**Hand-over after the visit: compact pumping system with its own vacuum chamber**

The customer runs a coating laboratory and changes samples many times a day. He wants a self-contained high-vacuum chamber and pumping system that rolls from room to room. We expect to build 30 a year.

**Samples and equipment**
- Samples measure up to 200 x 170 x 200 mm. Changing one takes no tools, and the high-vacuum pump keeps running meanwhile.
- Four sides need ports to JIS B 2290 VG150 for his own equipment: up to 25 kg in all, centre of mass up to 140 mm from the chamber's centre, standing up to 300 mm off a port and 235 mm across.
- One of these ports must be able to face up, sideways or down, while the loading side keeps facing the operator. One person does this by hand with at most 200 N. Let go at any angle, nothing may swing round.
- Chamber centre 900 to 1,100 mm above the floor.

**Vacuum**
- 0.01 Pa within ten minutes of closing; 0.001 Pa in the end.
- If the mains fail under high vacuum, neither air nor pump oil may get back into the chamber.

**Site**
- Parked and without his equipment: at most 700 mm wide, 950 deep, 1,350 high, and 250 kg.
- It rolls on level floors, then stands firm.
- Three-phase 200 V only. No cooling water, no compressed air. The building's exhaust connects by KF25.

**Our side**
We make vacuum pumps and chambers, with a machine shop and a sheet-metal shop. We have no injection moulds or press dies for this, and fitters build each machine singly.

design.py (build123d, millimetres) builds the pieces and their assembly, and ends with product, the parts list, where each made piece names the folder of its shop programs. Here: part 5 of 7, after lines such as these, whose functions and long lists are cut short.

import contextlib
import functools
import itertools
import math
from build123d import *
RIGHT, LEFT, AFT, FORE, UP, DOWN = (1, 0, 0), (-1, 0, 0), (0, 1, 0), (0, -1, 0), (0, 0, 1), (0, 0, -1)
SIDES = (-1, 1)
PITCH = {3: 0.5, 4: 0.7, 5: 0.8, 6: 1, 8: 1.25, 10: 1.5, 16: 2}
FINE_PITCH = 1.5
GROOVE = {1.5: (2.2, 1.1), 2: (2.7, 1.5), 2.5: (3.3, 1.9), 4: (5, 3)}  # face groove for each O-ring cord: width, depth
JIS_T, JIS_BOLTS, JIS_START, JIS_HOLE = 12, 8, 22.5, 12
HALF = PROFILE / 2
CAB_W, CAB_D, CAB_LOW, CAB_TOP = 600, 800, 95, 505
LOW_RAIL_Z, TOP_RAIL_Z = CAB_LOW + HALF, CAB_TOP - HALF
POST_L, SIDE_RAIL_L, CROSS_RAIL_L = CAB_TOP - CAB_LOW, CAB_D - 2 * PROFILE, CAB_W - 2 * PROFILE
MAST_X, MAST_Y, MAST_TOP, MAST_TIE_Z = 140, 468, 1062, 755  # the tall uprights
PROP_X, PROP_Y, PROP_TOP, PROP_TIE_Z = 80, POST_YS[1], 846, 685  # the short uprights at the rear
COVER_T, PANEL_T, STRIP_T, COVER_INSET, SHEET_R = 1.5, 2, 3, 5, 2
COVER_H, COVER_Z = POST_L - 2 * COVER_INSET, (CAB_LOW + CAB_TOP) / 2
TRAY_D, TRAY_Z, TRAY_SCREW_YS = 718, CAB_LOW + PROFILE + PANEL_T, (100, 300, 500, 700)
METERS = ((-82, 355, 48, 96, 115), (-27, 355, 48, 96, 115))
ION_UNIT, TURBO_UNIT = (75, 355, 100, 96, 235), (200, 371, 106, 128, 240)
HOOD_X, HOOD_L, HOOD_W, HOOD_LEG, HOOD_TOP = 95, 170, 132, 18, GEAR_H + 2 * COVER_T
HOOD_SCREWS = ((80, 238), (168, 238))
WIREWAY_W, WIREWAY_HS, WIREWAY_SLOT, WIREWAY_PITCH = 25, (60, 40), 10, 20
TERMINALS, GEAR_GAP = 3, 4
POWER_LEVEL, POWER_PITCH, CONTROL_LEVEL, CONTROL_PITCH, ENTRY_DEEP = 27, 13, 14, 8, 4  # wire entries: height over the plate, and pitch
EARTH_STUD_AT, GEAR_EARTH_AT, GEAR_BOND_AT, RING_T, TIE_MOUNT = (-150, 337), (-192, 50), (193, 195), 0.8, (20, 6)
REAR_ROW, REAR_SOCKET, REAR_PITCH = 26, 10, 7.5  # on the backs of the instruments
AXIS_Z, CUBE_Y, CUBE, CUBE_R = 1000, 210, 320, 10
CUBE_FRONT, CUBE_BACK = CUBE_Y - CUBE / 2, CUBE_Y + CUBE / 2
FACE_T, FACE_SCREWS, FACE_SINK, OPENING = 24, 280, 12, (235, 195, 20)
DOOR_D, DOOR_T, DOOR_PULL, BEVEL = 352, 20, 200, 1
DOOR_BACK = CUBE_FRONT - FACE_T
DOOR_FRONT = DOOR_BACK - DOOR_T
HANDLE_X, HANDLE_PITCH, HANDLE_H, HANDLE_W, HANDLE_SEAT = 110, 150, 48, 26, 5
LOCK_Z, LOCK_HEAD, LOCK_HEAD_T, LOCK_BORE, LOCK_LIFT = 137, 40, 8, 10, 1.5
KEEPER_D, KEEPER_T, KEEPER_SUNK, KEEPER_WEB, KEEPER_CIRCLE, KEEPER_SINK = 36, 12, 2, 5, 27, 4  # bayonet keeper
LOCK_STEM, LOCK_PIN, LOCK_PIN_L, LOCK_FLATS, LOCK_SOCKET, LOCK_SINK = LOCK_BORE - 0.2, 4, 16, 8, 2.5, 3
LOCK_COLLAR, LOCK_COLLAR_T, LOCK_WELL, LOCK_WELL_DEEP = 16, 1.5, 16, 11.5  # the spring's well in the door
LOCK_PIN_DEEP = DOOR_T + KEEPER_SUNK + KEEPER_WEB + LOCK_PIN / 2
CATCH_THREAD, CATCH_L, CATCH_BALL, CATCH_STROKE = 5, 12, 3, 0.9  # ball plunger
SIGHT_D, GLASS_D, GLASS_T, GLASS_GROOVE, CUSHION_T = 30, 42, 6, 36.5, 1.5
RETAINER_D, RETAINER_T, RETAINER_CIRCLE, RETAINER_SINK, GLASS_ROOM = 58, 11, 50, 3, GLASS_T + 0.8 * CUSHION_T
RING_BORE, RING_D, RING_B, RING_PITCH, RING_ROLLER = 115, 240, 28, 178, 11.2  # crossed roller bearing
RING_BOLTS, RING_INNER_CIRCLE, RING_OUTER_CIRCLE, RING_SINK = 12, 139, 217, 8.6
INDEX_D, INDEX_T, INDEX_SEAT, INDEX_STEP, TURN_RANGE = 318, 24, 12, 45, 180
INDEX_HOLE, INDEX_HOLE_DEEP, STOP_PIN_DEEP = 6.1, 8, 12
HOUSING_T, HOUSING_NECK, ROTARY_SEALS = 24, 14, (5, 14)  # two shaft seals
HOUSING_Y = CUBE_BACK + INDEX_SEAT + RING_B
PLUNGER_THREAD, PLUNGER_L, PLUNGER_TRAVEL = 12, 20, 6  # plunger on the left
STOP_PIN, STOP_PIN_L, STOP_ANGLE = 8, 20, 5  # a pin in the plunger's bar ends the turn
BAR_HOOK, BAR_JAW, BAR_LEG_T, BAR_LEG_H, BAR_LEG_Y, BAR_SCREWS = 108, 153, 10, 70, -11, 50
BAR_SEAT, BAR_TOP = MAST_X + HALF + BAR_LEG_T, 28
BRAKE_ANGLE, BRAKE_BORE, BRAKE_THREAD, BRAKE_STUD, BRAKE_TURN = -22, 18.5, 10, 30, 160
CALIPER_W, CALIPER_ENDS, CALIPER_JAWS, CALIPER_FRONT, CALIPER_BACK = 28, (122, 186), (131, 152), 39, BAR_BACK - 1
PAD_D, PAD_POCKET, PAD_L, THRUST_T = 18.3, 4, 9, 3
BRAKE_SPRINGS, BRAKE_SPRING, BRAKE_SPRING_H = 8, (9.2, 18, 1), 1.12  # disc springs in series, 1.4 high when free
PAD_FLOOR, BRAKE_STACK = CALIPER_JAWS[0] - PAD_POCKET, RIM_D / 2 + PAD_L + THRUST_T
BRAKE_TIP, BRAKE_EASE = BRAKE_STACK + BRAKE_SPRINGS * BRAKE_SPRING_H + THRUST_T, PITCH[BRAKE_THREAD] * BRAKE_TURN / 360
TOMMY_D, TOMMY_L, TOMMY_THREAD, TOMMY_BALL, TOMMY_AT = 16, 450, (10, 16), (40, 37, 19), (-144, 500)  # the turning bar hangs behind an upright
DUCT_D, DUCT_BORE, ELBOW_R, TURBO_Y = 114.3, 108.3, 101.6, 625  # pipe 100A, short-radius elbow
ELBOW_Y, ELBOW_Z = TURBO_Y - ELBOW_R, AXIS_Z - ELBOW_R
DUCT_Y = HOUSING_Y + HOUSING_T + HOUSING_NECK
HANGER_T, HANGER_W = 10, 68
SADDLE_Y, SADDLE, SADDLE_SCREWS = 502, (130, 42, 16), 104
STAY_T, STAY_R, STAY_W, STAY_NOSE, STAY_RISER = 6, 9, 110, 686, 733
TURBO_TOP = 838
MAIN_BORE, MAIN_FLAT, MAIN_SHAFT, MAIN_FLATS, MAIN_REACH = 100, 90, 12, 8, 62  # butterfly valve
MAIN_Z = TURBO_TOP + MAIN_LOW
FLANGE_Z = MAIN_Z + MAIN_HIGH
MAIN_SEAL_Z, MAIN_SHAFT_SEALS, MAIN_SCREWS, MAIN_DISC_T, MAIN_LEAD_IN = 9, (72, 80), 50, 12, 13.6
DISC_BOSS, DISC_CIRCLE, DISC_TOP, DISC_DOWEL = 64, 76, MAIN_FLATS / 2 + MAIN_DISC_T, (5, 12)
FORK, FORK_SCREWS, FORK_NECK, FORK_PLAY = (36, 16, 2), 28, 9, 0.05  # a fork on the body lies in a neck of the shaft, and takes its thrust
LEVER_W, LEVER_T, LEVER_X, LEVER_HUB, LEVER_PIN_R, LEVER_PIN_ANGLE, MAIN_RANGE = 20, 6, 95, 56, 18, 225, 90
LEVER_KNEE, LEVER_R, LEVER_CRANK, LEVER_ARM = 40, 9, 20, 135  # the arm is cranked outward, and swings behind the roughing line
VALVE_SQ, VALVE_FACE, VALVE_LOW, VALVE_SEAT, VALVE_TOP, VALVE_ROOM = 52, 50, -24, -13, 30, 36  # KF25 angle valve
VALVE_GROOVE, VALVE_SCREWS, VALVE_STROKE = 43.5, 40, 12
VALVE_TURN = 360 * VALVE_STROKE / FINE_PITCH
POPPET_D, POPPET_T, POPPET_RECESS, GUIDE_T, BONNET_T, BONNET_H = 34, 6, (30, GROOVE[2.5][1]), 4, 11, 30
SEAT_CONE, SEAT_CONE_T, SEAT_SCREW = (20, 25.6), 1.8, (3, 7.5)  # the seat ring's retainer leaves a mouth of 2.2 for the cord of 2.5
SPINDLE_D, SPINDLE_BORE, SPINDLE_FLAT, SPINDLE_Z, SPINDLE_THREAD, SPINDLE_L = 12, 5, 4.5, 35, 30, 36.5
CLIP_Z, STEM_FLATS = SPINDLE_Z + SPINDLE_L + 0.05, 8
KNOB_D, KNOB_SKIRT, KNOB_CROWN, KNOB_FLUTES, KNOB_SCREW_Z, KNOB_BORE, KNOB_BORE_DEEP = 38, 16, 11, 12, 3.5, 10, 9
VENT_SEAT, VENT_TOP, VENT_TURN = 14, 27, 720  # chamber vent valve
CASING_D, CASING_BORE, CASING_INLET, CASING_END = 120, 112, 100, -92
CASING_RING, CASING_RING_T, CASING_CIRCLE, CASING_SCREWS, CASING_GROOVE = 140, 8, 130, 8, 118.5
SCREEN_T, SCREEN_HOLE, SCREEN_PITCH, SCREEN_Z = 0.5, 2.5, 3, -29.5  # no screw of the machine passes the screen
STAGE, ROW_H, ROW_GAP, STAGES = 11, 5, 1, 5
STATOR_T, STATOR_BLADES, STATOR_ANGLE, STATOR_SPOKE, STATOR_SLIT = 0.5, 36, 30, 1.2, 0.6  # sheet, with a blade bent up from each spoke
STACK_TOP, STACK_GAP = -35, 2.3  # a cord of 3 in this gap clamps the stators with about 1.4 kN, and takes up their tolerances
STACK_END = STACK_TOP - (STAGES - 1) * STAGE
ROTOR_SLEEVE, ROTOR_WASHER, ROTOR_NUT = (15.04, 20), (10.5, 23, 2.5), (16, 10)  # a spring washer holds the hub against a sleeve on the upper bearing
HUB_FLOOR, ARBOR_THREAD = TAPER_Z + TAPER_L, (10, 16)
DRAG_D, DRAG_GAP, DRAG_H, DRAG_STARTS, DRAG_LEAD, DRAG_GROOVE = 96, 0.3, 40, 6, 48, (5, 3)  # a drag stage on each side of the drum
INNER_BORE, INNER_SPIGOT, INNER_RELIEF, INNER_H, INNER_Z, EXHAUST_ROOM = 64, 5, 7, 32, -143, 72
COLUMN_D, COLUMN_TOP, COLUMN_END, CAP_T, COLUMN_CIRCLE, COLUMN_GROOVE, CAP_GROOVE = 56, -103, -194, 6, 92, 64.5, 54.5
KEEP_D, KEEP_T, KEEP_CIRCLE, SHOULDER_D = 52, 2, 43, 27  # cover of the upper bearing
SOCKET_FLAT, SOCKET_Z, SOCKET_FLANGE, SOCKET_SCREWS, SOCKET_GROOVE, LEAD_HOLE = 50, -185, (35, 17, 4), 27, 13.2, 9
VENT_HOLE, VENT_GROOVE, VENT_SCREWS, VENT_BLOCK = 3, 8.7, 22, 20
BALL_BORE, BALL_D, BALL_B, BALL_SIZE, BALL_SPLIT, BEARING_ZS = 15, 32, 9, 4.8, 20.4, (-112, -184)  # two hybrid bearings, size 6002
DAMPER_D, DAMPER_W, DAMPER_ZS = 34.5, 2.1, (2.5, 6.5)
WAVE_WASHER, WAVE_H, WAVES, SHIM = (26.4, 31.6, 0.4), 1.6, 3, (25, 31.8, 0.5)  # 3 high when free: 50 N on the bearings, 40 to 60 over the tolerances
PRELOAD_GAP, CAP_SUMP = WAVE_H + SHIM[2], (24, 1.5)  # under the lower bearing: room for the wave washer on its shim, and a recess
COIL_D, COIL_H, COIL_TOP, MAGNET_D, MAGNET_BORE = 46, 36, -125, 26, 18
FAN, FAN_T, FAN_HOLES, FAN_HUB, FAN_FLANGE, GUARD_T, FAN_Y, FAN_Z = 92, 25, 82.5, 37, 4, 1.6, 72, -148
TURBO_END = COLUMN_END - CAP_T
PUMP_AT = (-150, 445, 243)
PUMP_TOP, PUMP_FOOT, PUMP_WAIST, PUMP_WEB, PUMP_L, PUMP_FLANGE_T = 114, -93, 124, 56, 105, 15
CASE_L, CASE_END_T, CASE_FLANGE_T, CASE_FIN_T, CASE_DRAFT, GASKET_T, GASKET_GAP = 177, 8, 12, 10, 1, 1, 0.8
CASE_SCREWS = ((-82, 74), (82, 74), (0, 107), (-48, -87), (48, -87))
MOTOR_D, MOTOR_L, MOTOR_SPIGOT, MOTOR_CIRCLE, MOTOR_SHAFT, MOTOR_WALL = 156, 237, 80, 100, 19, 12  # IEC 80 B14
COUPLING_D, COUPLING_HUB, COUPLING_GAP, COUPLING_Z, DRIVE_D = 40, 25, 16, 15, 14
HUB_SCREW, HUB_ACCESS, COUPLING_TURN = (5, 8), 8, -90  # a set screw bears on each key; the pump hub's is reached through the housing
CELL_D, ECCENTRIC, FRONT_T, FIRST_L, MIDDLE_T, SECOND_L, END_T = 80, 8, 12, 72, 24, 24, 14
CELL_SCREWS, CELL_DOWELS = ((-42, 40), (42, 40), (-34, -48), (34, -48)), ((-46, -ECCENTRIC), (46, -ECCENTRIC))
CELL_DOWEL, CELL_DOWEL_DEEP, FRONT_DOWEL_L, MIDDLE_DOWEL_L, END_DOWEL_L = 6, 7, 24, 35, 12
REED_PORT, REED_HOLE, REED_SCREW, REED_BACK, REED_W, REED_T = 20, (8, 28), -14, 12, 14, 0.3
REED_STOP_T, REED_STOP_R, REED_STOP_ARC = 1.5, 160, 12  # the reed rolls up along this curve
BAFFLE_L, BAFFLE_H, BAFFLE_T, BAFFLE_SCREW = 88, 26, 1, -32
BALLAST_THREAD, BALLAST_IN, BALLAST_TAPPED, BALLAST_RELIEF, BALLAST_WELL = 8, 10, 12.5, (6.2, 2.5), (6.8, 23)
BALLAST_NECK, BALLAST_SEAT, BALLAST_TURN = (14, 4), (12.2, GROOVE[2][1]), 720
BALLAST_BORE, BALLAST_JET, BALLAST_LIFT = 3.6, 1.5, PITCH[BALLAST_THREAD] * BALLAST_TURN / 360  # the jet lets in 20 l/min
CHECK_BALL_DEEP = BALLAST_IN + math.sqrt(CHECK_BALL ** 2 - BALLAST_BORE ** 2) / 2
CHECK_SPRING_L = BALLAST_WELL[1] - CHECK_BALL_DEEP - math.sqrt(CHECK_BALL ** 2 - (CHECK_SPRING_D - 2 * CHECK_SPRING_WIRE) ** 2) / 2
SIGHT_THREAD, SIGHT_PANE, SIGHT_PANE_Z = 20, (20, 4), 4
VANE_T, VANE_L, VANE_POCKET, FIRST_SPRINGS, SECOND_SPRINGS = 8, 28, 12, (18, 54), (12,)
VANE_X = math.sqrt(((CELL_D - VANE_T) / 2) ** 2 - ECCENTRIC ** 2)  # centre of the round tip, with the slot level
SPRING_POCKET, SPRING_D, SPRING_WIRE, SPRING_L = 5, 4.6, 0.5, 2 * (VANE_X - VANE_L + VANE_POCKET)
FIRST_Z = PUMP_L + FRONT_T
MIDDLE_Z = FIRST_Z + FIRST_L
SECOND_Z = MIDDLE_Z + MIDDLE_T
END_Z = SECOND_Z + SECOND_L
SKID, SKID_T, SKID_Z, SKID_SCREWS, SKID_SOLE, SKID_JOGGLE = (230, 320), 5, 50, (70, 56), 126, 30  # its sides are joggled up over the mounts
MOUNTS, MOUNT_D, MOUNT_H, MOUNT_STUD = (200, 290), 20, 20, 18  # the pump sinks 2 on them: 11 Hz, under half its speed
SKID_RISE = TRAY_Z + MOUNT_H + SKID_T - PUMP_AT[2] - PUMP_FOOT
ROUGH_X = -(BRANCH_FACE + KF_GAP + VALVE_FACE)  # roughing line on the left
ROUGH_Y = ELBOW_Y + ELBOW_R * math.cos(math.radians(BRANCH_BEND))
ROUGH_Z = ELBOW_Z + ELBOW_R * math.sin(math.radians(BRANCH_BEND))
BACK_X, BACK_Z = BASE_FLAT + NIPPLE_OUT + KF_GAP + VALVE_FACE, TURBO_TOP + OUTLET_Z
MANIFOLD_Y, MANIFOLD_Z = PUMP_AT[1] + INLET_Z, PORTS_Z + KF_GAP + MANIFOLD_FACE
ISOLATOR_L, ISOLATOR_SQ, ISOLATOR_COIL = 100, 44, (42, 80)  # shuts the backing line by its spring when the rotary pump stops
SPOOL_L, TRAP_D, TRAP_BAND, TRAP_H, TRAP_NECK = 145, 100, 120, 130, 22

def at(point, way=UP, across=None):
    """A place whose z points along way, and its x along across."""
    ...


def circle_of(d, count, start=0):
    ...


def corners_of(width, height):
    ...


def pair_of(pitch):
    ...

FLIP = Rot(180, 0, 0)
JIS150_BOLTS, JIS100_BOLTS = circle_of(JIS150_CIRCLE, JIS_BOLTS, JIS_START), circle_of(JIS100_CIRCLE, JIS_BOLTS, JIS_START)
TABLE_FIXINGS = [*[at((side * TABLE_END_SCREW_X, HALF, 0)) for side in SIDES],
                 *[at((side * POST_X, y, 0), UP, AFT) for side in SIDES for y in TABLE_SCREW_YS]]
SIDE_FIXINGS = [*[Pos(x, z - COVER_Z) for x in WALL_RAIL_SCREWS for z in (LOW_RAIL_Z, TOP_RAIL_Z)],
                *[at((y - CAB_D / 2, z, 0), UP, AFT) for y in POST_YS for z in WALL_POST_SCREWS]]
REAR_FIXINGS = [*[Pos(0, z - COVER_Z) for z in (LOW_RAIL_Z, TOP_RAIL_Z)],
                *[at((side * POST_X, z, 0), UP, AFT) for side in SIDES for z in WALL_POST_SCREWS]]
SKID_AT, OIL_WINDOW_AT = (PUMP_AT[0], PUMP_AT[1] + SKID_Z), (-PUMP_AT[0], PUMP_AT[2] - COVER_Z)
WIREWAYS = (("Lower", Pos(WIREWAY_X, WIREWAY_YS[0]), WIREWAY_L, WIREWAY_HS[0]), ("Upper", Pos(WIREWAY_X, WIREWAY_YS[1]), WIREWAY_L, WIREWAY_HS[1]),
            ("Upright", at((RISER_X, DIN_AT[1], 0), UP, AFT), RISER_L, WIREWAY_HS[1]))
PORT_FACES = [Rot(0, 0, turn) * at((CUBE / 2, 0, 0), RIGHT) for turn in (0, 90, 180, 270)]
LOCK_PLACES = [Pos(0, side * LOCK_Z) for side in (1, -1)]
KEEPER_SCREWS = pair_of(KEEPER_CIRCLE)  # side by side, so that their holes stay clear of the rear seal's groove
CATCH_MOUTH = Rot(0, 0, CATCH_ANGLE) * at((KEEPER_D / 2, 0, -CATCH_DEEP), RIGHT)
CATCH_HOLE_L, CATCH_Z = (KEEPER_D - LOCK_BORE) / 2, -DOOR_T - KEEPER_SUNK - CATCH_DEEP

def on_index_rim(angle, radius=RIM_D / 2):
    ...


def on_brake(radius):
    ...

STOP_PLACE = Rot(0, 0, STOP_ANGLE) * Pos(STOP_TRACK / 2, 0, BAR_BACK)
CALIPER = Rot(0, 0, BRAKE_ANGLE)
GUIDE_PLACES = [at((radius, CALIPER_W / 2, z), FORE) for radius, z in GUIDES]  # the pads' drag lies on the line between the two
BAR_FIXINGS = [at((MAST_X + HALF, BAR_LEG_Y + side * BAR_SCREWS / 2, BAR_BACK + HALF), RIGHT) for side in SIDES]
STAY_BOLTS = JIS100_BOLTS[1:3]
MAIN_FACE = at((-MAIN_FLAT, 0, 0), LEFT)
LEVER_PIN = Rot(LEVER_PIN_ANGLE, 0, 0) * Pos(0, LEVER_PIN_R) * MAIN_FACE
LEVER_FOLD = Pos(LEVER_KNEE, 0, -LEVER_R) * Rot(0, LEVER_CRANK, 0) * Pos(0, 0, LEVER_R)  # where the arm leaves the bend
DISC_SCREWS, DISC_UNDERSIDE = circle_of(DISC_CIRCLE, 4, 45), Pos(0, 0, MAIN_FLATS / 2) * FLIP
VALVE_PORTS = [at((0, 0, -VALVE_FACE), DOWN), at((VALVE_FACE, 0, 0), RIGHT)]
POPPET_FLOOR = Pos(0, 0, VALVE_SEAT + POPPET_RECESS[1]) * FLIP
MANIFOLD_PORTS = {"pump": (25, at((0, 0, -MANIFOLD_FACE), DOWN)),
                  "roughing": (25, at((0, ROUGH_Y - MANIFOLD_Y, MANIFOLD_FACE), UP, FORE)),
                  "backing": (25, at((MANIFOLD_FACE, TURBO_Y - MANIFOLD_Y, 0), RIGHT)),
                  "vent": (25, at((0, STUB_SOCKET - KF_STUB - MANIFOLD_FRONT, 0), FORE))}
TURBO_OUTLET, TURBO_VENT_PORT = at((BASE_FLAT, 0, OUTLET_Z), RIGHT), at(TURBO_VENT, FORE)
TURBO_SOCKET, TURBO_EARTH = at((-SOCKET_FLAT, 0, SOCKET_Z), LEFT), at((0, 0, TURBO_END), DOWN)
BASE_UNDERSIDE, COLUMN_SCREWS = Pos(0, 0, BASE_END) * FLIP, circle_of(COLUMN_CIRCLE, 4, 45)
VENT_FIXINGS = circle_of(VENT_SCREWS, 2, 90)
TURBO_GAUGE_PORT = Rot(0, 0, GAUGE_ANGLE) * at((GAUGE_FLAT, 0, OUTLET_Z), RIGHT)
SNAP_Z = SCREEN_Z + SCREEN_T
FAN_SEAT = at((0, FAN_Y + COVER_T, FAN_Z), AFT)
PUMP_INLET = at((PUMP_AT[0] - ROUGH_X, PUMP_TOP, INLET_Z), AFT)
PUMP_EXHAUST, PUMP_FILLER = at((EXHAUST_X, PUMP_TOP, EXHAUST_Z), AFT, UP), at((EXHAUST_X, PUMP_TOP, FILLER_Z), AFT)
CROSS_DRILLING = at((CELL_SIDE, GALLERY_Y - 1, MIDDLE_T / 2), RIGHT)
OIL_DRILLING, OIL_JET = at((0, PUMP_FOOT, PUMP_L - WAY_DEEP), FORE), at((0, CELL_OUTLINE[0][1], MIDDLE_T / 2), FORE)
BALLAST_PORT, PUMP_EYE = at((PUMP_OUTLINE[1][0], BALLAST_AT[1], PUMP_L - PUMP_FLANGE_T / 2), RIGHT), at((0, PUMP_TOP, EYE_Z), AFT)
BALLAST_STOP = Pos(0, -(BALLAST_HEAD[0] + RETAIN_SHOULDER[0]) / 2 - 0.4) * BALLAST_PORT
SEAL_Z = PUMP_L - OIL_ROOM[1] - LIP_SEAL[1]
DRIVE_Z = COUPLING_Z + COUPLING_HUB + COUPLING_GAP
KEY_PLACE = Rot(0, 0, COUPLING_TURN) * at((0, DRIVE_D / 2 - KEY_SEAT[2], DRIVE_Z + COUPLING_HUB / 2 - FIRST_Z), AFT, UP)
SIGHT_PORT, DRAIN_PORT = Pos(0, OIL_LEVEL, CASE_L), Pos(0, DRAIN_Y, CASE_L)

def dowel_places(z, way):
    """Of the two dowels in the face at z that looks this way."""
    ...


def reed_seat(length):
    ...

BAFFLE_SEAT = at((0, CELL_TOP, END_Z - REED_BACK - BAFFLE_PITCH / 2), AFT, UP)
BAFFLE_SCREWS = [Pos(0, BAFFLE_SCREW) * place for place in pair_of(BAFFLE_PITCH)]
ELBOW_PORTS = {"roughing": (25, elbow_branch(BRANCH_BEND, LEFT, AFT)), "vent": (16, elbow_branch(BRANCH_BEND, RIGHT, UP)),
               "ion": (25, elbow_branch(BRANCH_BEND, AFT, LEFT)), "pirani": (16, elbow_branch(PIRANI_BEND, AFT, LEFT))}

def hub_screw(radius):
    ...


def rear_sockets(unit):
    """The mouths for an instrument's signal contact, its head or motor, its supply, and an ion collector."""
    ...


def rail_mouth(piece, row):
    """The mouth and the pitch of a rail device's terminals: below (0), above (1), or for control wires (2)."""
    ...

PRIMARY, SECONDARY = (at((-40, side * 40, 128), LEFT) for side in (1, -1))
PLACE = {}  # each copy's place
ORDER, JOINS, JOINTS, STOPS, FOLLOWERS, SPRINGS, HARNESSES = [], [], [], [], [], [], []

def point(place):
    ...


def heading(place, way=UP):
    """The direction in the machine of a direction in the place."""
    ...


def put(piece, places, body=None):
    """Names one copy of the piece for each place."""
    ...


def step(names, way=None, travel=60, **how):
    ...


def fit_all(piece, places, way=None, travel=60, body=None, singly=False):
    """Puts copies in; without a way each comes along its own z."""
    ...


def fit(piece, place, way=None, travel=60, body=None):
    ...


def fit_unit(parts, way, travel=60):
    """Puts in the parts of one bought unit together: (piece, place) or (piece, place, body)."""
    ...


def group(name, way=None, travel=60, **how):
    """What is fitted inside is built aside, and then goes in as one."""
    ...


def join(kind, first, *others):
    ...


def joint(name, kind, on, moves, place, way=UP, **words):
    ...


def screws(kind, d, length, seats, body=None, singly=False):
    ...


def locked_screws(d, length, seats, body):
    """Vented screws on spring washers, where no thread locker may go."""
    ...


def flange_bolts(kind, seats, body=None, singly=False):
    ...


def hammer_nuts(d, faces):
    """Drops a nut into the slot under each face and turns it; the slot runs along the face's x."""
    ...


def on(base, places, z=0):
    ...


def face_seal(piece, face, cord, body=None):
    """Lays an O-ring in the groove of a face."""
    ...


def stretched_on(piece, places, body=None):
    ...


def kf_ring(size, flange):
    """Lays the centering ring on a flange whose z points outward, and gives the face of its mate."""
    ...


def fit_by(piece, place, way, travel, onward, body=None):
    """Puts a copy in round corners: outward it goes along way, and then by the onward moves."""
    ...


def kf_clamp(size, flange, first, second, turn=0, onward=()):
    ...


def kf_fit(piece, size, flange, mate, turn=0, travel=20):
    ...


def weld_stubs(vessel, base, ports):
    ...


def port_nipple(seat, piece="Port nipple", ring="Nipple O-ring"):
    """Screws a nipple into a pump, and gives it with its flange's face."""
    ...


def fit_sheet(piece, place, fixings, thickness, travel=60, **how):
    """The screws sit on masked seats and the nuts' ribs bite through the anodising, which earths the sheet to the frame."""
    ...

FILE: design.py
def close_cabinet():
    for which, _, _, high in WIREWAYS:
        duct = f"{which} wiring duct-1"
        join("snap", duct, fit(f"{which} duct lid", PLACE[duct] * Pos(0, 0, high), travel=20))
    wire_mains_cord()
    hood = PLACE["Gear plate-1"] * Pos(0, 0, -PANEL_T - COVER_T)
    fit_by("Gear hood", hood, UP, HOOD_LEG - 1, [(CAB_W, 0, 0)])
    screws("Button screw", 4, 6, [hood * Pos(*spot) * FLIP for spot in HOOD_SCREWS])
    fit_sheet("Table cover", Pos(0, 0, CAB_TOP), TABLE_FIXINGS, COVER_T)
    fit_sheet("Rear cover", at((0, CAB_D, COVER_Z), AFT, LEFT), REAR_FIXINGS, COVER_T)
    for side in SIDES:
        fit_sheet("Side cover", at((side * CAB_W / 2, CAB_D / 2, COVER_Z), (side, 0, 0), (0, side, 0)), SIDE_FIXINGS, COVER_T)


# ---------------------------------------------------------------- rotary pump and manifold
PUMP = at(PUMP_AT, AFT, LEFT)
MANIFOLD = Pos(ROUGH_X, MANIFOLD_Y, MANIFOLD_Z)


def dowels(part, z, way, length=END_DOWEL_L, deep=CELL_DOWEL_DEEP):
    join("press", part, *fit_all(f"Dowel {CELL_DOWEL}x{length}", on(PLACE[part], dowel_places(z, way), -deep), travel=length + 8))


def pump_stage(name, z, length, springs):
    start, bodies = PUMP * Pos(0, 0, z), [f"{name.lower()} vane {side}" for side in "ab"]
    tips = on(start, circle_of(2 * VANE_X, 2))
    with group(f"{name.lower()} rotor", AFT, 80):
        rotor = fit(f"{name} rotor", start, body="pump rotor")
        if z == FIRST_Z:
            key = fit("Drive key", start * KEY_PLACE, body="pump rotor")
            join("press", rotor, key)
        vanes = [fit(f"{name} vane", tips[0], LEFT, body=bodies[0])]
        for spring in fit_all("Vane spring", [start * at((-SPRING_L / 2, 0, along), RIGHT) for along in springs], RIGHT, body="pump rotor"):
            SPRINGS.append({"copy": spring, "from": [bodies[1], point(PLACE[spring])], "to": [bodies[0], point(PLACE[spring] * Pos(0, 0, SPRING_L))]})
        vanes.append(fit(f"{name} vane", tips[1], RIGHT, body=bodies[1]))
    stator = fit(f"{name} stator", start, travel=length + 20)
    fit("Exhaust reed", start * reed_seat(length), travel=20)
    stop = fit("Reed stop", start * reed_seat(length) * Pos(REED_SCREW, 0, REED_T), travel=20)
    screws("Cap screw", 4, 10, [PLACE[stop] * Pos(0, 0, REED_STOP_T)])
    reach = (CELL_D - VANE_T) / 2 - VANE_X
    for vane, body, tip in zip(vanes, bodies, tips):
        joint(body, "slide", "pump rotor", body, tip, RIGHT, range=[round(reach - ECCENTRIC, 2), round(reach + ECCENTRIC, 2)])
        FOLLOWERS.append({"joint": body, "between": [vane, stator], "toward": 1})


def build_gas_ballast(housing):
    port = PUMP * BALLAST_PORT
    floor, centre = port * Pos(0, 0, -BALLAST_WELL[1]), port * Pos(0, 0, -CHECK_BALL_DEEP)
    spring, ball = fit("Check spring", floor), fit("Check ball", centre, body="check ball")
    face_seal("Ballast O-ring", port, 2)
    screw, stop = fit("Gas ballast screw", port, body="ballast screw"), fit("Shoulder screw", PUMP * BALLAST_STOP)
    joint("gas ballast", "screw", "frame", "ballast screw", port, pitch=PITCH[BALLAST_THREAD], range=[0, BALLAST_TURN], holds_by=[screw, housing])
    STOPS.append({"joint": "gas ballast", "at": BALLAST_TURN, "between": [screw, stop]})
    joint("check ball", "slide", "frame", "check ball", centre, range=[0, BALLAST_LIFT])
    FOLLOWERS.append({"joint": "check ball", "between": [ball, screw], "toward": 1})
    SPRINGS.append({"copy": spring, "from": ["frame", point(floor)], "to": ["check ball", point(floor * Pos(0, 0, CHECK_SPRING_L))]})


def fit_hub(piece, place, key_top):
    """Slides a hub onto its shaft, and sets its screw on the key."""
    fit(piece, place, travel=90, body="pump rotor")
    fit("Set screw M5x8", place * hub_screw(key_top + HUB_SCREW[1]), body="pump rotor")


def build_rotary_pump():
    skid, drive = Pos(*SKID_AT, TRAY_Z + MOUNT_H - SKID_RISE), PUMP * Rot(0, 0, COUPLING_TURN)
    mounts = on(skid, corners_of(*MOUNTS), SKID_RISE - MOUNT_H)
    with group("rotary pump", UP, POST_L):
        housing = fit("Pump housing", PUMP)
        join("press", housing, fit("Pump lip seal", PUMP * Pos(0, 0, SEAL_Z), FORE, PUMP_L))
        fit("Set screw M10x10", PUMP * OIL_DRILLING, travel=20)
        with group("bearing plate", AFT):
            dowels(fit("Bearing plate", PUMP * Pos(0, 0, PUMP_L)), FRONT_T, UP, FRONT_DOWEL_L, (FRONT_T + FRONT_DOWEL_L) / 2)
        pump_stage("First", FIRST_Z, FIRST_L, FIRST_SPRINGS)
        with group("middle plate", AFT):
            middle = fit("Middle plate", PUMP * Pos(0, 0, MIDDLE_Z))
            fit("Set screw M10x10", PLACE[middle] * CROSS_DRILLING, travel=20)
            fit("Oil jet", PLACE[middle] * OIL_JET, travel=20)
            dowels(middle, MIDDLE_T, UP, MIDDLE_DOWEL_L, (MIDDLE_T + MIDDLE_DOWEL_L) / 2)
        pump_stage("Second", SECOND_Z, SECOND_L, SECOND_SPRINGS)
        with group("end plate", AFT):
            dowels(fit("End plate", PUMP * Pos(0, 0, END_Z)), 0, DOWN)
        screws("Cap screw", 8, 160, on(PUMP, [Pos(*spot) for spot in CELL_SCREWS], END_Z + END_T))
        fit("Oil baffle", PUMP * BAFFLE_SEAT)
        screws("Cap screw", 4, 8, on(PUMP * BAFFLE_SEAT, BAFFLE_SCREWS, BAFFLE_T))
        fit("Case gasket", PUMP * Pos(0, 0, PUMP_L + GASKET_GAP / 2), travel=CASE_L)
        case = PUMP * Pos(0, 0, PUMP_L + GASKET_GAP)
        fit("Oil case", case, travel=CASE_L)
        screws("Cap screw", 6, 25, on(case, [Pos(*spot) for spot in CASE_SCREWS], CASE_FLANGE_T))
        fit_unit([("Oil sight glass", case * SIGHT_PORT), ("Oil sight pane", case * SIGHT_PORT * Pos(0, 0, SIGHT_PANE_Z))], AFT)
        fit_all("Oil plug", [case * DRAIN_PORT, case * PUMP_FILLER])
        build_gas_ballast(housing)
        fit("Eye bolt", PUMP * PUMP_EYE)
        inlet, exhaust = port_nipple(PUMP * PUMP_INLET), port_nipple(case * PUMP_EXHAUST)
        fit_hub("Pump hub", drive * Pos(0, 0, DRIVE_Z + COUPLING_HUB) * Rot(0, 180, 0), DRIVE_D / 2 + 2)
        fit("Coupling spider", drive * Pos(0, 0, COUPLING_Z + COUPLING_HUB), FORE, body="pump rotor")
        with group("motor", FORE):
            fit_unit([("Motor case", PUMP), ("Motor shaft", drive, "pump rotor")], FORE)
            fit_hub("Motor hub", drive * Pos(0, 0, COUPLING_Z), MOTOR_SHAFT / 2 + 2.5)
        screws("Cap screw", 6, 20, on(PUMP, circle_of(MOTOR_CIRCLE, 4, 45), MOTOR_WALL), singly=True)
        with group("pump skid", DOWN):
            fit("Pump skid", skid)
            fit_all("Rubber mount", mounts, DOWN)
            fit_all("Nut M6", on(skid, corners_of(*MOUNTS), SKID_RISE + SKID_T))
        screws("Button screw", 6, 16, [seat * FLIP for seat in on(skid, corners_of(*SKID_SCREWS))])
    fit_all("Nut M6", [mount * FLIP * Pos(0, 0, PANEL_T) for mount in mounts], travel=20)
    joint("rotary pump", "hinge", "frame", "pump rotor", PUMP)
    return inlet, exhaust


def build_manifold(nipple, flange):
    kf_ring(25, flange)
    with group("manifold", UP, 150):
        stubs = weld_stubs(fit("Manifold", MANIFOLD), MANIFOLD, MANIFOLD_PORTS)
    kf_clamp(25, flange, nipple, stubs["pump"], 180)
    kf_fit("Solenoid vent valve", 25, MANIFOLD * MANIFOLD_PORTS["vent"][1], stubs["vent"])
    isolator = kf_fit("Isolation valve", 25, MANIFOLD * MANIFOLD_PORTS["backing"][1], stubs["backing"])
    return {"roughing": (stubs["roughing"], MANIFOLD * MANIFOLD_PORTS["roughing"][1]), "backing": (isolator, PLACE[isolator] * Pos(0, 0, ISOLATOR_L))}


# ---------------------------------------------------------------- duct, valves and turbo pump
ELBOW = Pos(0, ELBOW_Y, ELBOW_Z)
INDEX = at((0, CUBE_BACK, AXIS_Z), AFT, LEFT)
FLANGE = Pos(0, TURBO_Y, FLANGE_Z)
TURBO = Pos(0, TURBO_Y, TURBO_TOP)


def build_duct():
    seat, bearing = at((0, HOUSING_Y, AXIS_Z), AFT, LEFT), INDEX * Pos(0, 0, INDEX_SEAT)
    with group("duct", UP, 250):
        tube = fit("Duct tube", at((0, DUCT_Y, AXIS_Z), AFT))
        join("weld", tube, fit("Seal housing", seat, FORE), fit("Duct saddle", Pos(0, SADDLE_Y, MAST_TOP)))  # TIG
        elbow = fit("Duct elbow", ELBOW, AFT)
        stubs = weld_stubs(elbow, ELBOW, ELBOW_PORTS)
        join("weld", elbow, tube, fit("Duct flange", FLANGE, DOWN))
        stretched_on("Journal O-ring", [seat * Pos(0, 0, z) for z in ROTARY_SEALS])
        fit_unit([("Main bearing inner", bearing), ("Main bearing outer", bearing, "chamber")], FORE)
        screws("Cap screw", 8, 40, on(seat, circle_of(RING_INNER_CIRCLE, RING_BOLTS), HOUSING_T), singly=True)
    fit("Hanger plate", Pos(0, MAST_Y, MAST_TOP), travel=20)
    screws("Cap screw", 8, 25, on(Pos(0, MAST_Y, MAST_TOP), pair_of(2 * MAST_X), HANGER_T))
    screws("Cap screw", 8, 20, on(Pos(0, SADDLE_Y, MAST_TOP), pair_of(SADDLE_SCREWS), HANGER_T))
    fit("Duct stay", Pos(0, PROP_Y, PROP_TOP), AFT, 120)
    screws("Cap screw", 8, 25, on(Pos(0, PROP_Y, PROP_TOP), pair_of(2 * PROP_X), STAY_T))
    return stubs


def build_main_valve():
    centre, body = Pos(0, TURBO_Y, MAIN_Z), "main valve disc"
    axle, hub = centre * at((0, 0, 0), LEFT), centre * at((-LEVER_X - LEVER_T, 0, 0), RIGHT)
    with group("main valve", DOWN):
        case = fit("Butterfly body", centre)
        pin = fit("Dowel 8x24", centre * LEVER_PIN * Pos(0, 0, -STOP_PIN_DEEP))
        join("press", case, pin)
        with group("butterfly disc", DOWN):
            disc = fit("Butterfly disc", centre, body=body)
            stretched_on("Disc O-ring", [centre * Pos(0, 0, MAIN_SEAL_Z)], body)
            fit("Disc clamp ring", centre, travel=20, body=body)
            locked_screws(3, 8, on(centre, DISC_SCREWS, DISC_TOP), body)
        with group("butterfly shaft", LEFT, 160):
            fit("Butterfly shaft", axle, body=body)
            rings = stretched_on("Shaft O-ring", [axle * Pos(0, 0, z) for z in MAIN_SHAFT_SEALS], body)
        fit("Thrust fork", centre * MAIN_FACE, UP, 30)
        screws("Button screw", 3, 8, on(centre * MAIN_FACE, pair_of(FORK_SCREWS), FORK[2]))
        join("press", disc, fit("Disc dowel", centre * DISC_UNDERSIDE * Pos(0, 0, -DISC_DOWEL[1] / 2), body=body))
        locked_screws(4, 14, on(centre * FLIP, pair_of(MAIN_SCREWS), MAIN_FLATS / 2), body)
        lever = fit("Butterfly lever", hub * Rot(0, 0, MAIN_RANGE / 2), LEFT, body=body)
        grip = PLACE[lever] * LEVER_FOLD * Pos(LEVER_ARM, 0)
        fit("Lever washer", hub * FLIP, body=body)
        screws("Cap screw", 5, 12, [hub * FLIP * Pos(0, 0, 1.2)], body)
        screws("Cap screw", 6, 16, [grip * Pos(0, 0, LEVER_T)], body)
        fit("Lever knob", grip * FLIP, body=body)
        face_seal("Duct O-ring", FLANGE, 4)
    flange_bolts("Hex bolt", on(FLANGE, [bolt for bolt in JIS100_BOLTS if bolt not in STAY_BOLTS], JIS_T), singly=True)
    screws("Hex bolt", 10, 35, on(FLANGE, STAY_BOLTS, JIS_T + STAY_T))
    joint("main valve", "hinge", "frame", body, axle, range=[0, MAIN_RANGE], holds_by=[rings[0], case])
    STOPS.extend({"joint": "main valve", "at": end, "between": [lever, pin]} for end in (0, MAIN_RANGE))


def build_turbo():
    def level(z):
        return TURBO * Pos(0, 0, z)

    def bearing(z, way):
        return fit_unit([("Turbo bearing inner", level(z), spun), ("Turbo bearing outer", level(z))], way, 90)[0]

    def dampers(z):
        stretched_on("Damping O-ring", [level(z + up) for up in DAMPER_ZS])

    spun = "turbo rotor"
    with group("turbo pump", DOWN):
        column = fit("Turbo column", TURBO)
        join("glue", column, fit("Turbo motor stator", level(COIL_TOP - COIL_H), DOWN, 80))
        face_seal("Socket O-ring", TURBO * TURBO_SOCKET, 1.5)
        wire_turbo_motor(fit("Turbo socket", TURBO * TURBO_SOCKET))
        screws("Cap screw", 3, 12, on(TURBO * TURBO_SOCKET, pair_of(SOCKET_SCREWS), SOCKET_FLANGE[2]))
        dampers(BEARING_ZS[0])
        with group("turbo spindle", DOWN, 170):
            shaft = fit("Turbo shaft", TURBO, body=spun)
            join("press", shaft, fit("Turbo motor rotor", level(COIL_TOP - COIL_H), DOWN, 70, spun), bearing(BEARING_ZS[1], DOWN))
        join("press", shaft, bearing(BEARING_ZS[0], UP))
        fit("Bearing cover", level(COLUMN_TOP), travel=80)
        screws("Button screw", 3, 8, on(level(COLUMN_TOP), circle_of(KEEP_CIRCLE, 4), KEEP_T))
        with group("turbo cap", DOWN):
            fit("Turbo cap", TURBO)
            fit("Preload shim", level(BEARING_ZS[1] - PRELOAD_GAP))
            fit("Preload washer", level(BEARING_ZS[1] - WAVE_H))
            dampers(BEARING_ZS[1])
            face_seal("Cap O-ring", level(COLUMN_END), 2.5)
        with group("turbo base", UP, 150):
            base = fit("Turbo base", TURBO)
            join("press", base, fit("Inner drag sleeve", level(INNER_Z), travel=100), fit("Drag sleeve", level(CASING_END - DRAG_H), travel=100))
            face_seal("Column O-ring", TURBO * BASE_UNDERSIDE, 2.5)
        screws("Cap screw", 5, 35, [seat * FLIP for seat in on(TURBO, COLUMN_SCREWS[2:], TURBO_END)])
        fit("Rotor sleeve", level(BEARING_ZS[0] + BALL_B), body=spun)
        join("press", shaft, fit("Turbo rotor", TURBO, travel=100, body=spun))
        fit("Rotor washer", level(HUB_FLOOR), body=spun)
        fit("Rotor nut", level(HUB_FLOOR + ROTOR_WASHER[2]), body=spun)  # the spindle is now run in its own bearings, and trimmed in two planes
        for k in range(STAGES - 1):
            for turn, way in ((0, AFT), (180, FORE)):
                fit("Stator half", level(STACK_END + k * STAGE) * Rot(0, 0, turn), way, 120)
            fit("Stator spacer", level(STACK_END + k * STAGE + STATOR_T))
        fit("Stack O-ring", level(STACK_TOP + STACK_GAP / 2))
        fit("Casing O-ring", level(CASING_END - GROOVE[2.5][1] / 2), travel=70)
        casing = fit("Turbo casing", TURBO, travel=70)
        screws("Cap screw", 4, 16, on(TURBO, circle_of(CASING_CIRCLE, CASING_SCREWS), CASING_END + CASING_RING_T), singly=True)
        fit("Inlet screen", level(SCREEN_Z))
        join("snap", casing, fit("Screen snap ring", level(SNAP_Z)))
        outlet = port_nipple(TURBO * TURBO_OUTLET)
        gauge, flange = port_nipple(TURBO * TURBO_GAUGE_PORT, "Gauge nipple", "Gauge O-ring")
        kf_fit("Pirani gauge head", 16, flange, gauge, 90)
        face_seal("Vent O-ring", TURBO * TURBO_VENT_PORT, 2)
        fit("Turbo vent valve", TURBO * TURBO_VENT_PORT)
        screws("Cap screw", 4, 30, on(TURBO * TURBO_VENT_PORT, VENT_FIXINGS, VENT_BLOCK))
        fan = TURBO * FAN_SEAT
        with group("turbo fan", AFT):
            fit("Fan bracket", TURBO)
            fit_unit([("Fan frame", fan), ("Fan rotor", fan, "fan rotor")], AFT)
            fit("Fan guard", fan * Pos(0, 0, FAN_T))
            for face, sheet in ((fan * FLIP, COVER_T), (fan * Pos(0, 0, FAN_T), GUARD_T)):
                for seat in on(face * FLIP, corners_of(FAN_HOLES, FAN_HOLES), FAN_FLANGE):
                    fit("Nut M4", seat, RIGHT if seat.position.X > 0 else LEFT, 20)
                screws("Button screw", 4, 10, on(face, corners_of(FAN_HOLES, FAN_HOLES), sheet))
        screws("Cap screw", 5, 35, [seat * FLIP for seat in on(TURBO, COLUMN_SCREWS[:2], TURBO_END - COVER_T)])
        face_seal("Duct O-ring", TURBO, 4)
    flange_bolts("Hex bolt", on(TURBO * FLIP, JIS100_BOLTS, JIS_T), singly=True)
    joint("turbo", "hinge", "frame", spun, TURBO)
    joint("turbo fan", "hinge", "frame", "fan rotor", fan)
    return outlet


def build_angle_valve(use, place, mate, flange, turn):
    """Builds a valve and clamps its lower port to the flange; gives the side port's stub and face."""
    def level(z):
        return place * Pos(0, 0, z)

    stem, wheel = f"{use} poppet", f"{use} knob"
    kf_ring(25, flange)
    with group(f"{use} valve", heading(place)):
        case = fit("Valve body", place)
        stubs = weld_stubs(case, place, {"lower": (25, VALVE_PORTS[0]), "side": (25, VALVE_PORTS[1])})
        face_seal("Bonnet O-ring", level(VALVE_TOP), 2.5)
        with group(f"{use} insert", heading(place)):
            poppet = fit("Valve poppet", place, body=stem)
            bellows = fit("Valve bellows", level(VALVE_SEAT + POPPET_T), travel=90)
            guide = fit("Valve guide", level(VALVE_TOP))
            join("weld", guide, bellows)
            face_seal("Seat O-ring", level(VALVE_SEAT) * FLIP, 2.5, stem)
            fit("Seat retainer", place * POPPET_FLOOR, travel=20, body=stem)
            screws("Vented screw", 3, 8, [place * POPPET_FLOOR * Pos(0, 0, SEAT_CONE_T)], stem)
        with group(f"{use} bonnet", heading(place)):
            bonnet = fit("Valve bonnet", level(VALVE_TOP + GUIDE_T))
            spindle = fit("Valve spindle", level(SPINDLE_Z), heading(place, DOWN), body=wheel)
        screws("Cap screw", 4, 25, on(place, corners_of(VALVE_SCREWS, VALVE_SCREWS), VALVE_TOP + GUIDE_T + BONNET_T))
        join("snap", poppet, fit("E-clip 4", level(CLIP_Z), heading(place, LEFT), 20, stem))
        knob = level(SPINDLE_Z + SPINDLE_THREAD)
        fit("Valve knob", knob, body=wheel)
        fit("Set screw M4x12", knob * at((SPINDLE_FLAT + 12, 0, KNOB_SCREW_Z), RIGHT), travel=20, body=wheel)
    kf_clamp(25, flange, mate, stubs["lower"], turn)
    joint(f"{use} valve", "screw", "frame", wheel, place, pitch=FINE_PITCH, range=[0, VALVE_TURN], holds_by=[spindle, bonnet])
    STOPS.append({"joint": f"{use} valve", "at": VALVE_TURN, "between": [spindle, bonnet]})
    joint(stem, "slide", "frame", stem, place, range=[0, VALVE_STROKE])
    FOLLOWERS.append({"joint": stem, "between": [poppet, spindle], "toward": 1})
    SPRINGS.append({"copy": bellows, "from": [stem, point(PLACE[bellows])], "to": ["frame", point(level(VALVE_TOP))]})
    return stubs["side"], place * VALVE_PORTS[1]

def build_lines(branches, manifold, outlet, exhaust):
    port = {use: ELBOW * place for use, (_, place) in ELBOW_PORTS.items()}
    under_deck = {"backing": (0, [(0, 65, 0), (-60, 0, 0), (0, 0, -20), (0, 200, 0)]),
                  "roughing": (90, [(97, 0, 0), (0, 108, 0), (0, 0, -18), (0, 200, 0)])}
    under_valve = {"backing": (180, []), "roughing": (90, [(-200, 0, 0)])}
    for _, lower in manifold.values():
        kf_ring(25, lower)
    valves = {"backing": build_angle_valve("backing", at((BACK_X, TURBO_Y, BACK_Z), RIGHT, DOWN), *outlet, 270),
              "roughing": build_angle_valve("roughing", at((ROUGH_X, ROUGH_Y, ROUGH_Z), LEFT, DOWN), branches["roughing"], port["roughing"], 0)}
    for use, (stub, flange) in valves.items():
        hose = put(f"{use.capitalize()} hose", [at(kf_ring(25, flange).position, DOWN, LEFT)])
        step(hose, in_place="threaded")  # it is bent by hand and fed through the deck
        kf_clamp(25, flange, stub, *hose, *under_valve[use])
        mate, lower = manifold[use]
        kf_clamp(25, lower, mate, *hose, *under_deck[use])
    nipple, flange = exhaust
    spool = kf_fit("Exhaust spool", 25, flange, nipple, 90, SPOOL_L)  # hinge and wing nut lie clear of the oil filler
    kf_fit("Oil mist trap", 25, PLACE[spool] * Pos(0, 0, SPOOL_L), spool)
    kf_fit("Ion gauge head", 25, port["ion"], branches["ion"])
    kf_fit("Pirani gauge head", 16, port["pirani"], branches["pirani"])
    vent = kf_ring(16, port["vent"])
    parts = fit_unit([("Vent valve body", vent), ("Vent valve screw", vent, "vent screw")], RIGHT)
    kf_clamp(16, port["vent"], branches["vent"], parts[0])
    joint("vent valve", "screw", "frame", "vent screw", vent, pitch=PITCH[8], range=[0, VENT_TURN], holds_by=parts)


# ---------------------------------------------------------------- chamber and door
def build_keeper(which, place):
    """The lock's stem goes into its keeper, and the catch is set against it; gives the stem's pin and the keeper."""
    lock, catch = f"{which} lock", f"{which} catch"
    front, seat = place * Pos(0, 0, DOOR_T), place * Pos(0, 0, -KEEPER_SUNK)
    nose = seat * CATCH_MOUTH * Pos(0, 0, -CATCH_HOLE_L) * FLIP
    with group(f"{which} keeper", FORE):
        keeper = fit("Lock keeper", seat, body="chamber")
        with group(f"{lock} stem", FORE, turn={"at": point(front), "axis": heading(front), "angle": 90}):
            stem = fit("Lock stem", front, body=lock)
            pin = fit("Dowel 4x16", front * at((-LOCK_PIN_L / 2, 0, -LOCK_PIN_DEEP), RIGHT), travel=20, body=lock)
            join("press", stem, pin)
        _, ball = fit_unit([("Catch body", nose, "chamber"), ("Catch ball", nose, catch)], heading(nose, DOWN), 20)
    screws("Cap screw", 3, 12, on(seat, KEEPER_SCREWS, -KEEPER_SINK), "chamber")
    joint(catch, "slide", "chamber", catch, nose, DOWN, range=[0, CATCH_STROKE])
    FOLLOWERS.append({"joint": catch, "between": [ball, stem], "toward": -1})
    STOPS.extend({"joint": lock, "at": end, "between": [pin, keeper]} for end in (0, 90))
    return [pin, keeper]


def build_plunger_bar():
    """Bar, stop pin and caliper go on before the disc; gives the pin."""
    slots = on(INDEX, BAR_FIXINGS)
    hammer_nuts(6, slots)
    with group("plunger bar", LEFT):
        bar = fit("Plunger bar", INDEX)
        pin = fit(f"Dowel {STOP_PIN}x{STOP_PIN_L}", INDEX * STOP_PLACE * Pos(0, 0, -STOP_PIN_L))
        join("press", bar, pin)
        fit("Brake caliper", INDEX * CALIPER, heading(INDEX * CALIPER, FORE))
        fit_all("Shoulder screw", on(INDEX * CALIPER, GUIDE_PLACES))
        fit("Inner brake pad", INDEX * on_brake(PAD_FLOOR), travel=80)
    screws("Cap screw", 6, 20, [slot * Pos(0, 0, BAR_LEG_T) for slot in slots])
    return pin


def build_brake():
    """All goes in through the caliper's bore. The plug is screwed in until the eased brake drags 60 N m, and locked."""
    def drop(piece, radius, turn=0):
        return fit(piece, INDEX * on_brake(radius) * Rot(turn, 0, 0), heading(hub))

    hub = INDEX * on_brake(BRAKE_TIP + BRAKE_STUD)
    drop("Outer brake pad", BRAKE_STACK - THRUST_T, 180)
    drop("Thrust disc", BRAKE_STACK - THRUST_T)
    for k in range(BRAKE_SPRINGS):
        drop("Brake spring", BRAKE_STACK + (k + 0.5) * BRAKE_SPRING_H, 180 * k)
    drop("Thrust disc", BRAKE_TIP - THRUST_T)
    plug = drop("Brake plug", BRAKE_TIP + BRAKE_EASE)
    drop("Thin nut M20x1.5", CALIPER_ENDS[1])
    stud, _ = fit_unit([("Brake stud", hub, "brake knob"), ("Brake knob", hub, "brake knob")], heading(hub))
    joint("brake", "screw", "frame", "brake knob", hub, pitch=PITCH[BRAKE_THREAD], range=[0, BRAKE_TURN], holds_by=[stud, plug])
    rest = Pos(*TOMMY_AT, MAST_TOP + HANGER_T)
    with group("turning bar", UP, TOMMY_L + 20):
        fit("Turning bar", rest)
        join("rests", "Hanger plate-1", fit("Turning bar ball", rest))


def build_chamber():
    cube, face, body = at((0, CUBE_Y, AXIS_Z), FORE), at((0, DOOR_BACK, AXIS_Z), FORE), "chamber"
    pin = build_plunger_bar()
    disc = fit("Index disc", INDEX, FORE, body=body)
    with group("chamber", FORE):
        fit("Chamber body", cube, body=body)
        face_seal("Port O-ring", INDEX, 4, body)
    for seat in on(INDEX, circle_of(RING_OUTER_CIRCLE, RING_BOLTS), INDEX_SEAT + RING_B - RING_SINK):
        under_cube = [(0, 0, AXIS_Z - CUBE / 2 - 14 - seat.position.Z), (0, -CAB_D, 0)]
        fit_by("Cap screw M8x50", seat, AFT, 100, under_cube if seat.position.Z < AXIS_Z + 1 else (), body)
    build_brake()
    seat = INDEX * on_index_rim(0, BAR_SEAT)
    parts = fit_unit([("Plunger body", seat), ("Plunger pin", seat, "plunger pin")], LEFT)
    joint("plunger", "slide", "frame", "plunger pin", seat, range=[0, PLUNGER_TRAVEL], holds_by=parts)
    joint("chamber turn", "hinge", "frame", body, INDEX, range=[0, TURN_RANGE], after={"brake": BRAKE_TURN, "plunger": PLUNGER_TRAVEL},
          holds_by=[parts[1], disc])
    STOPS.extend({"joint": "chamber turn", "at": end, "between": [disc, pin]} for end in (0, TURN_RANGE))
    for port in on(cube, PORT_FACES):
        face_seal("Port O-ring", port, 4, body)
        fit("Port blank", port, body=body)
        flange_bolts("Cap screw", on(port, JIS150_BOLTS, JIS_T), body)
    with group("front plate", FORE):
        fit("Front plate", face, body=body)
        face_seal("Front plate O-ring", face * Pos(0, 0, -FACE_T) * FLIP, 4, body)
    screws("Cap screw", 10, 30, on(face, corners_of(FACE_SCREWS, FACE_SCREWS), -FACE_SINK), body)
    latches = {f"{which} lock": build_keeper(which, place) for which, place in zip(("upper", "lower"), on(face, LOCK_PLACES))}
    face_seal("Door O-ring", face, 4, body)
    return latches


def build_door(latches):
    face = at((0, DOOR_FRONT, AXIS_Z), FORE)
    locks = dict(zip(latches, on(face, LOCK_PLACES)))
    with group("door", FORE):
        fit("Door", face, body="door")
        face_seal("Viewport O-ring", face, 2.5, "door")
        fit("Viewport glass", face, body="door")
        fit("Viewport cushion", face * Pos(0, 0, GLASS_T), body="door")
        fit("Viewport retainer", face, body="door")
        screws("Cap screw", 3, 16, on(face, circle_of(RETAINER_CIRCLE, 4, 45), RETAINER_T - RETAINER_SINK), "door")
        fit_all("Door handle", on(face, pair_of(2 * HANDLE_X)), body="door")
        screws("Cap screw", 6, 16, on(face, corners_of(2 * HANDLE_X, HANDLE_PITCH), HANDLE_SEAT), "door")
    joint("door", "slide", "chamber", "door", face, range=[0, DOOR_PULL], comes_out=True, after=dict.fromkeys(locks, 90), holds_by=latches["lower lock"])
    for name, seat in locks.items():
        spring = fit("Lock spring", seat * Pos(0, 0, -LOCK_WELL_DEEP), body="door")
        knob = fit("Lock knob", seat * Pos(0, 0, LOCK_LIFT), body=name)
        screws("Button screw", 5, 10, [PLACE[knob] * Pos(0, 0, LOCK_HEAD_T - LOCK_SINK)], name)
        joint(name, "hinge", "door", name, seat, range=[0, 90], holds_by=[spring, knob])


PHASES, EARTH = ("red", "white", "black"), "green-yellow"
BRANCH_NETS, LOW_NETS = ("R2", "S2"), ("L100", "N100")  # 200 V behind the branch breaker, and the transformer's 100 V
CORE_COLOURS = ("white", "brown", "green", "yellow", "grey", "pink", "blue", "red", "black", "violet")  # DIN 47100
GEAR = {**{f"x{k}": f"Rail terminal-{k}" for k in range(1, TERMINALS + 1)},
        "supply": "Control supply-1", "branch": "Branch breaker-1", "contactor": "Contactor-1", "overload": "Overload relay-1"}
INSTRUMENTS = {"line meter": ("Pirani meter-1", METERS[0]), "chamber meter": ("Pirani meter-2", METERS[1]),
               "ion": ("Ion gauge controller-1", ION_UNIT), "turbo": ("Turbo controller-1", TURBO_UNIT)}


def wire_end(copy, by, mouth, **words):
    """Where wires end on a copy; the mouth is in the copy's own frame."""
    place = PLACE[copy] * mouth
    return {"on": copy, "by": by, "at": point(place), "out": heading(place), "row": heading(place, RIGHT), **words}


def terminals(copy, mouth, pitch):
    return wire_end(copy, "ferrule", mouth, pitch=pitch)


def earth_ring(seat, screw=0, body=None):
    """A ring terminal on a toothed washer, under a screw of this length or the nut of a stud; its wire leaves along the seat's x."""
    washer = fit("Earth washer", seat, travel=20, body=body)
    fit(f"Button screw M4x{screw}" if screw else "Nut M4", seat * Pos(0, 0, 1 + RING_T), travel=20, body=body)
    return wire_end(washer, "ring M4", at((0, 0, 1), RIGHT, UP))


def breakout(spot, along):
    return {"at": list(spot), "along": list(along)}


def tie(spot, way, along, d, onward=()):
    """Sticks a mount on the face at a spot, and ties a bundle of this diameter to it."""
    seat = at(spot[1:], way, along)
    mount = fit_by("Tie mount", seat, way, 20, onward)
    join("glue", spot[0], mount)
    return {"tie": mount, **breakout(point(seat * Pos(0, 0, TIE_MOUNT[1] + d / 2)), along)}


def on_tray(x, y, along, d):
    return tie(("Floor tray-1", x, y, TRAY_Z), UP, along, d)


def under_rail(x, y, d):
    rail = next(name for name, place in PLACE.items() if name.startswith("Cross rail") and point(place)[1:] == [y, TOP_RAIL_Z])
    return tie((rail, x, y, TOP_RAIL_Z - HALF), DOWN, AFT, d)


def on_plate(x, y, z):
    return point(PLACE["Gear plate-1"] * Pos(x, y, z))


def harness(name, after, ends, holds, runs, **conductors):
    HARNESSES.append({"name": name, "after": after, "ends": ends, "holds": holds, "runs": runs, **conductors})


def run(*via, **words):
    return {"via": [list(each) if isinstance(each, tuple) else each for each in via], **words}


def duct_branches(ends, which, level, dead_ends=(), **cover):
    """Leads each end through the nearest slot of a duct; gives the breakouts from front to rear, and the runs."""
    duct, holds, runs = f"{which} wiring duct-1", {}, []
    for name, end in sorted(ends.items(), key=lambda item: item[1]["at"][1]):
        slot = PLACE[duct] * Pos(round((end["at"][1] - PLACE[duct].position.Y) / WIREWAY_PITCH) * WIREWAY_PITCH, 0, level)
        hold = f"{which.lower()} {slot.position.Y:.0f}"
        holds[hold] = breakout(point(slot), AFT)
        runs.append(run(name, 0, point(slot * Pos(0, -end["out"][2] * (WIREWAY_W / 2 + 4))), hold, dressed=True))
    for k in dead_ends:  # the first or last branch is the trunk's own end
        corner = holds.pop(list(holds)[k])["at"]
        runs[k]["via"][-1:] = [corner, list(holds)[k]]
    return holds, runs + [run(first, 0, second, dressed=True, **{"in": duct}, **cover) for first, second in itertools.pairwise(holds)]


def gear_terminals(row, names):
    """Terminals of the gear on the rail: row 0 faces the lower duct, row 1 the upper, and row 2 takes the control wires."""
    return {name: terminals(GEAR[name], *rail_mouth(GEAR[name][:-2], row)) for name in names}


def wire_links():
    """From the rail terminals to the contactor, and on to the branch breaker."""
    ends = gear_terminals(1, ("x1", "x2", "x3", "branch", "contactor"))
    phases = list(enumerate(zip("RST", PHASES), 1))
    harness("Power links", "Transformer-1", ends, *duct_branches(ends, "Upper", POWER_LEVEL, [0, -1]),
            wires=[*[[phase, f"x{k}.1", f"contactor.{k}", f"2.5 mm2 {colour}", 7] for k, (phase, colour) in phases],
                   *[[phase, f"contactor.{k}", f"branch.{k}", f"2.5 mm2 {colour}", 4] for k, (phase, colour) in phases[:2]]])


def supply_terminals(*names):
    """Of the transformer's windings and the instruments: two poles and earth."""
    mouths = {"primary": ("Transformer-1", PRIMARY), "secondary": ("Transformer-1", SECONDARY),
              **{name: (copy, rear_sockets(unit)[2]) for name, (copy, unit) in INSTRUMENTS.items()}}
    return {name: terminals(*mouths[name], REAR_PITCH) for name in names}
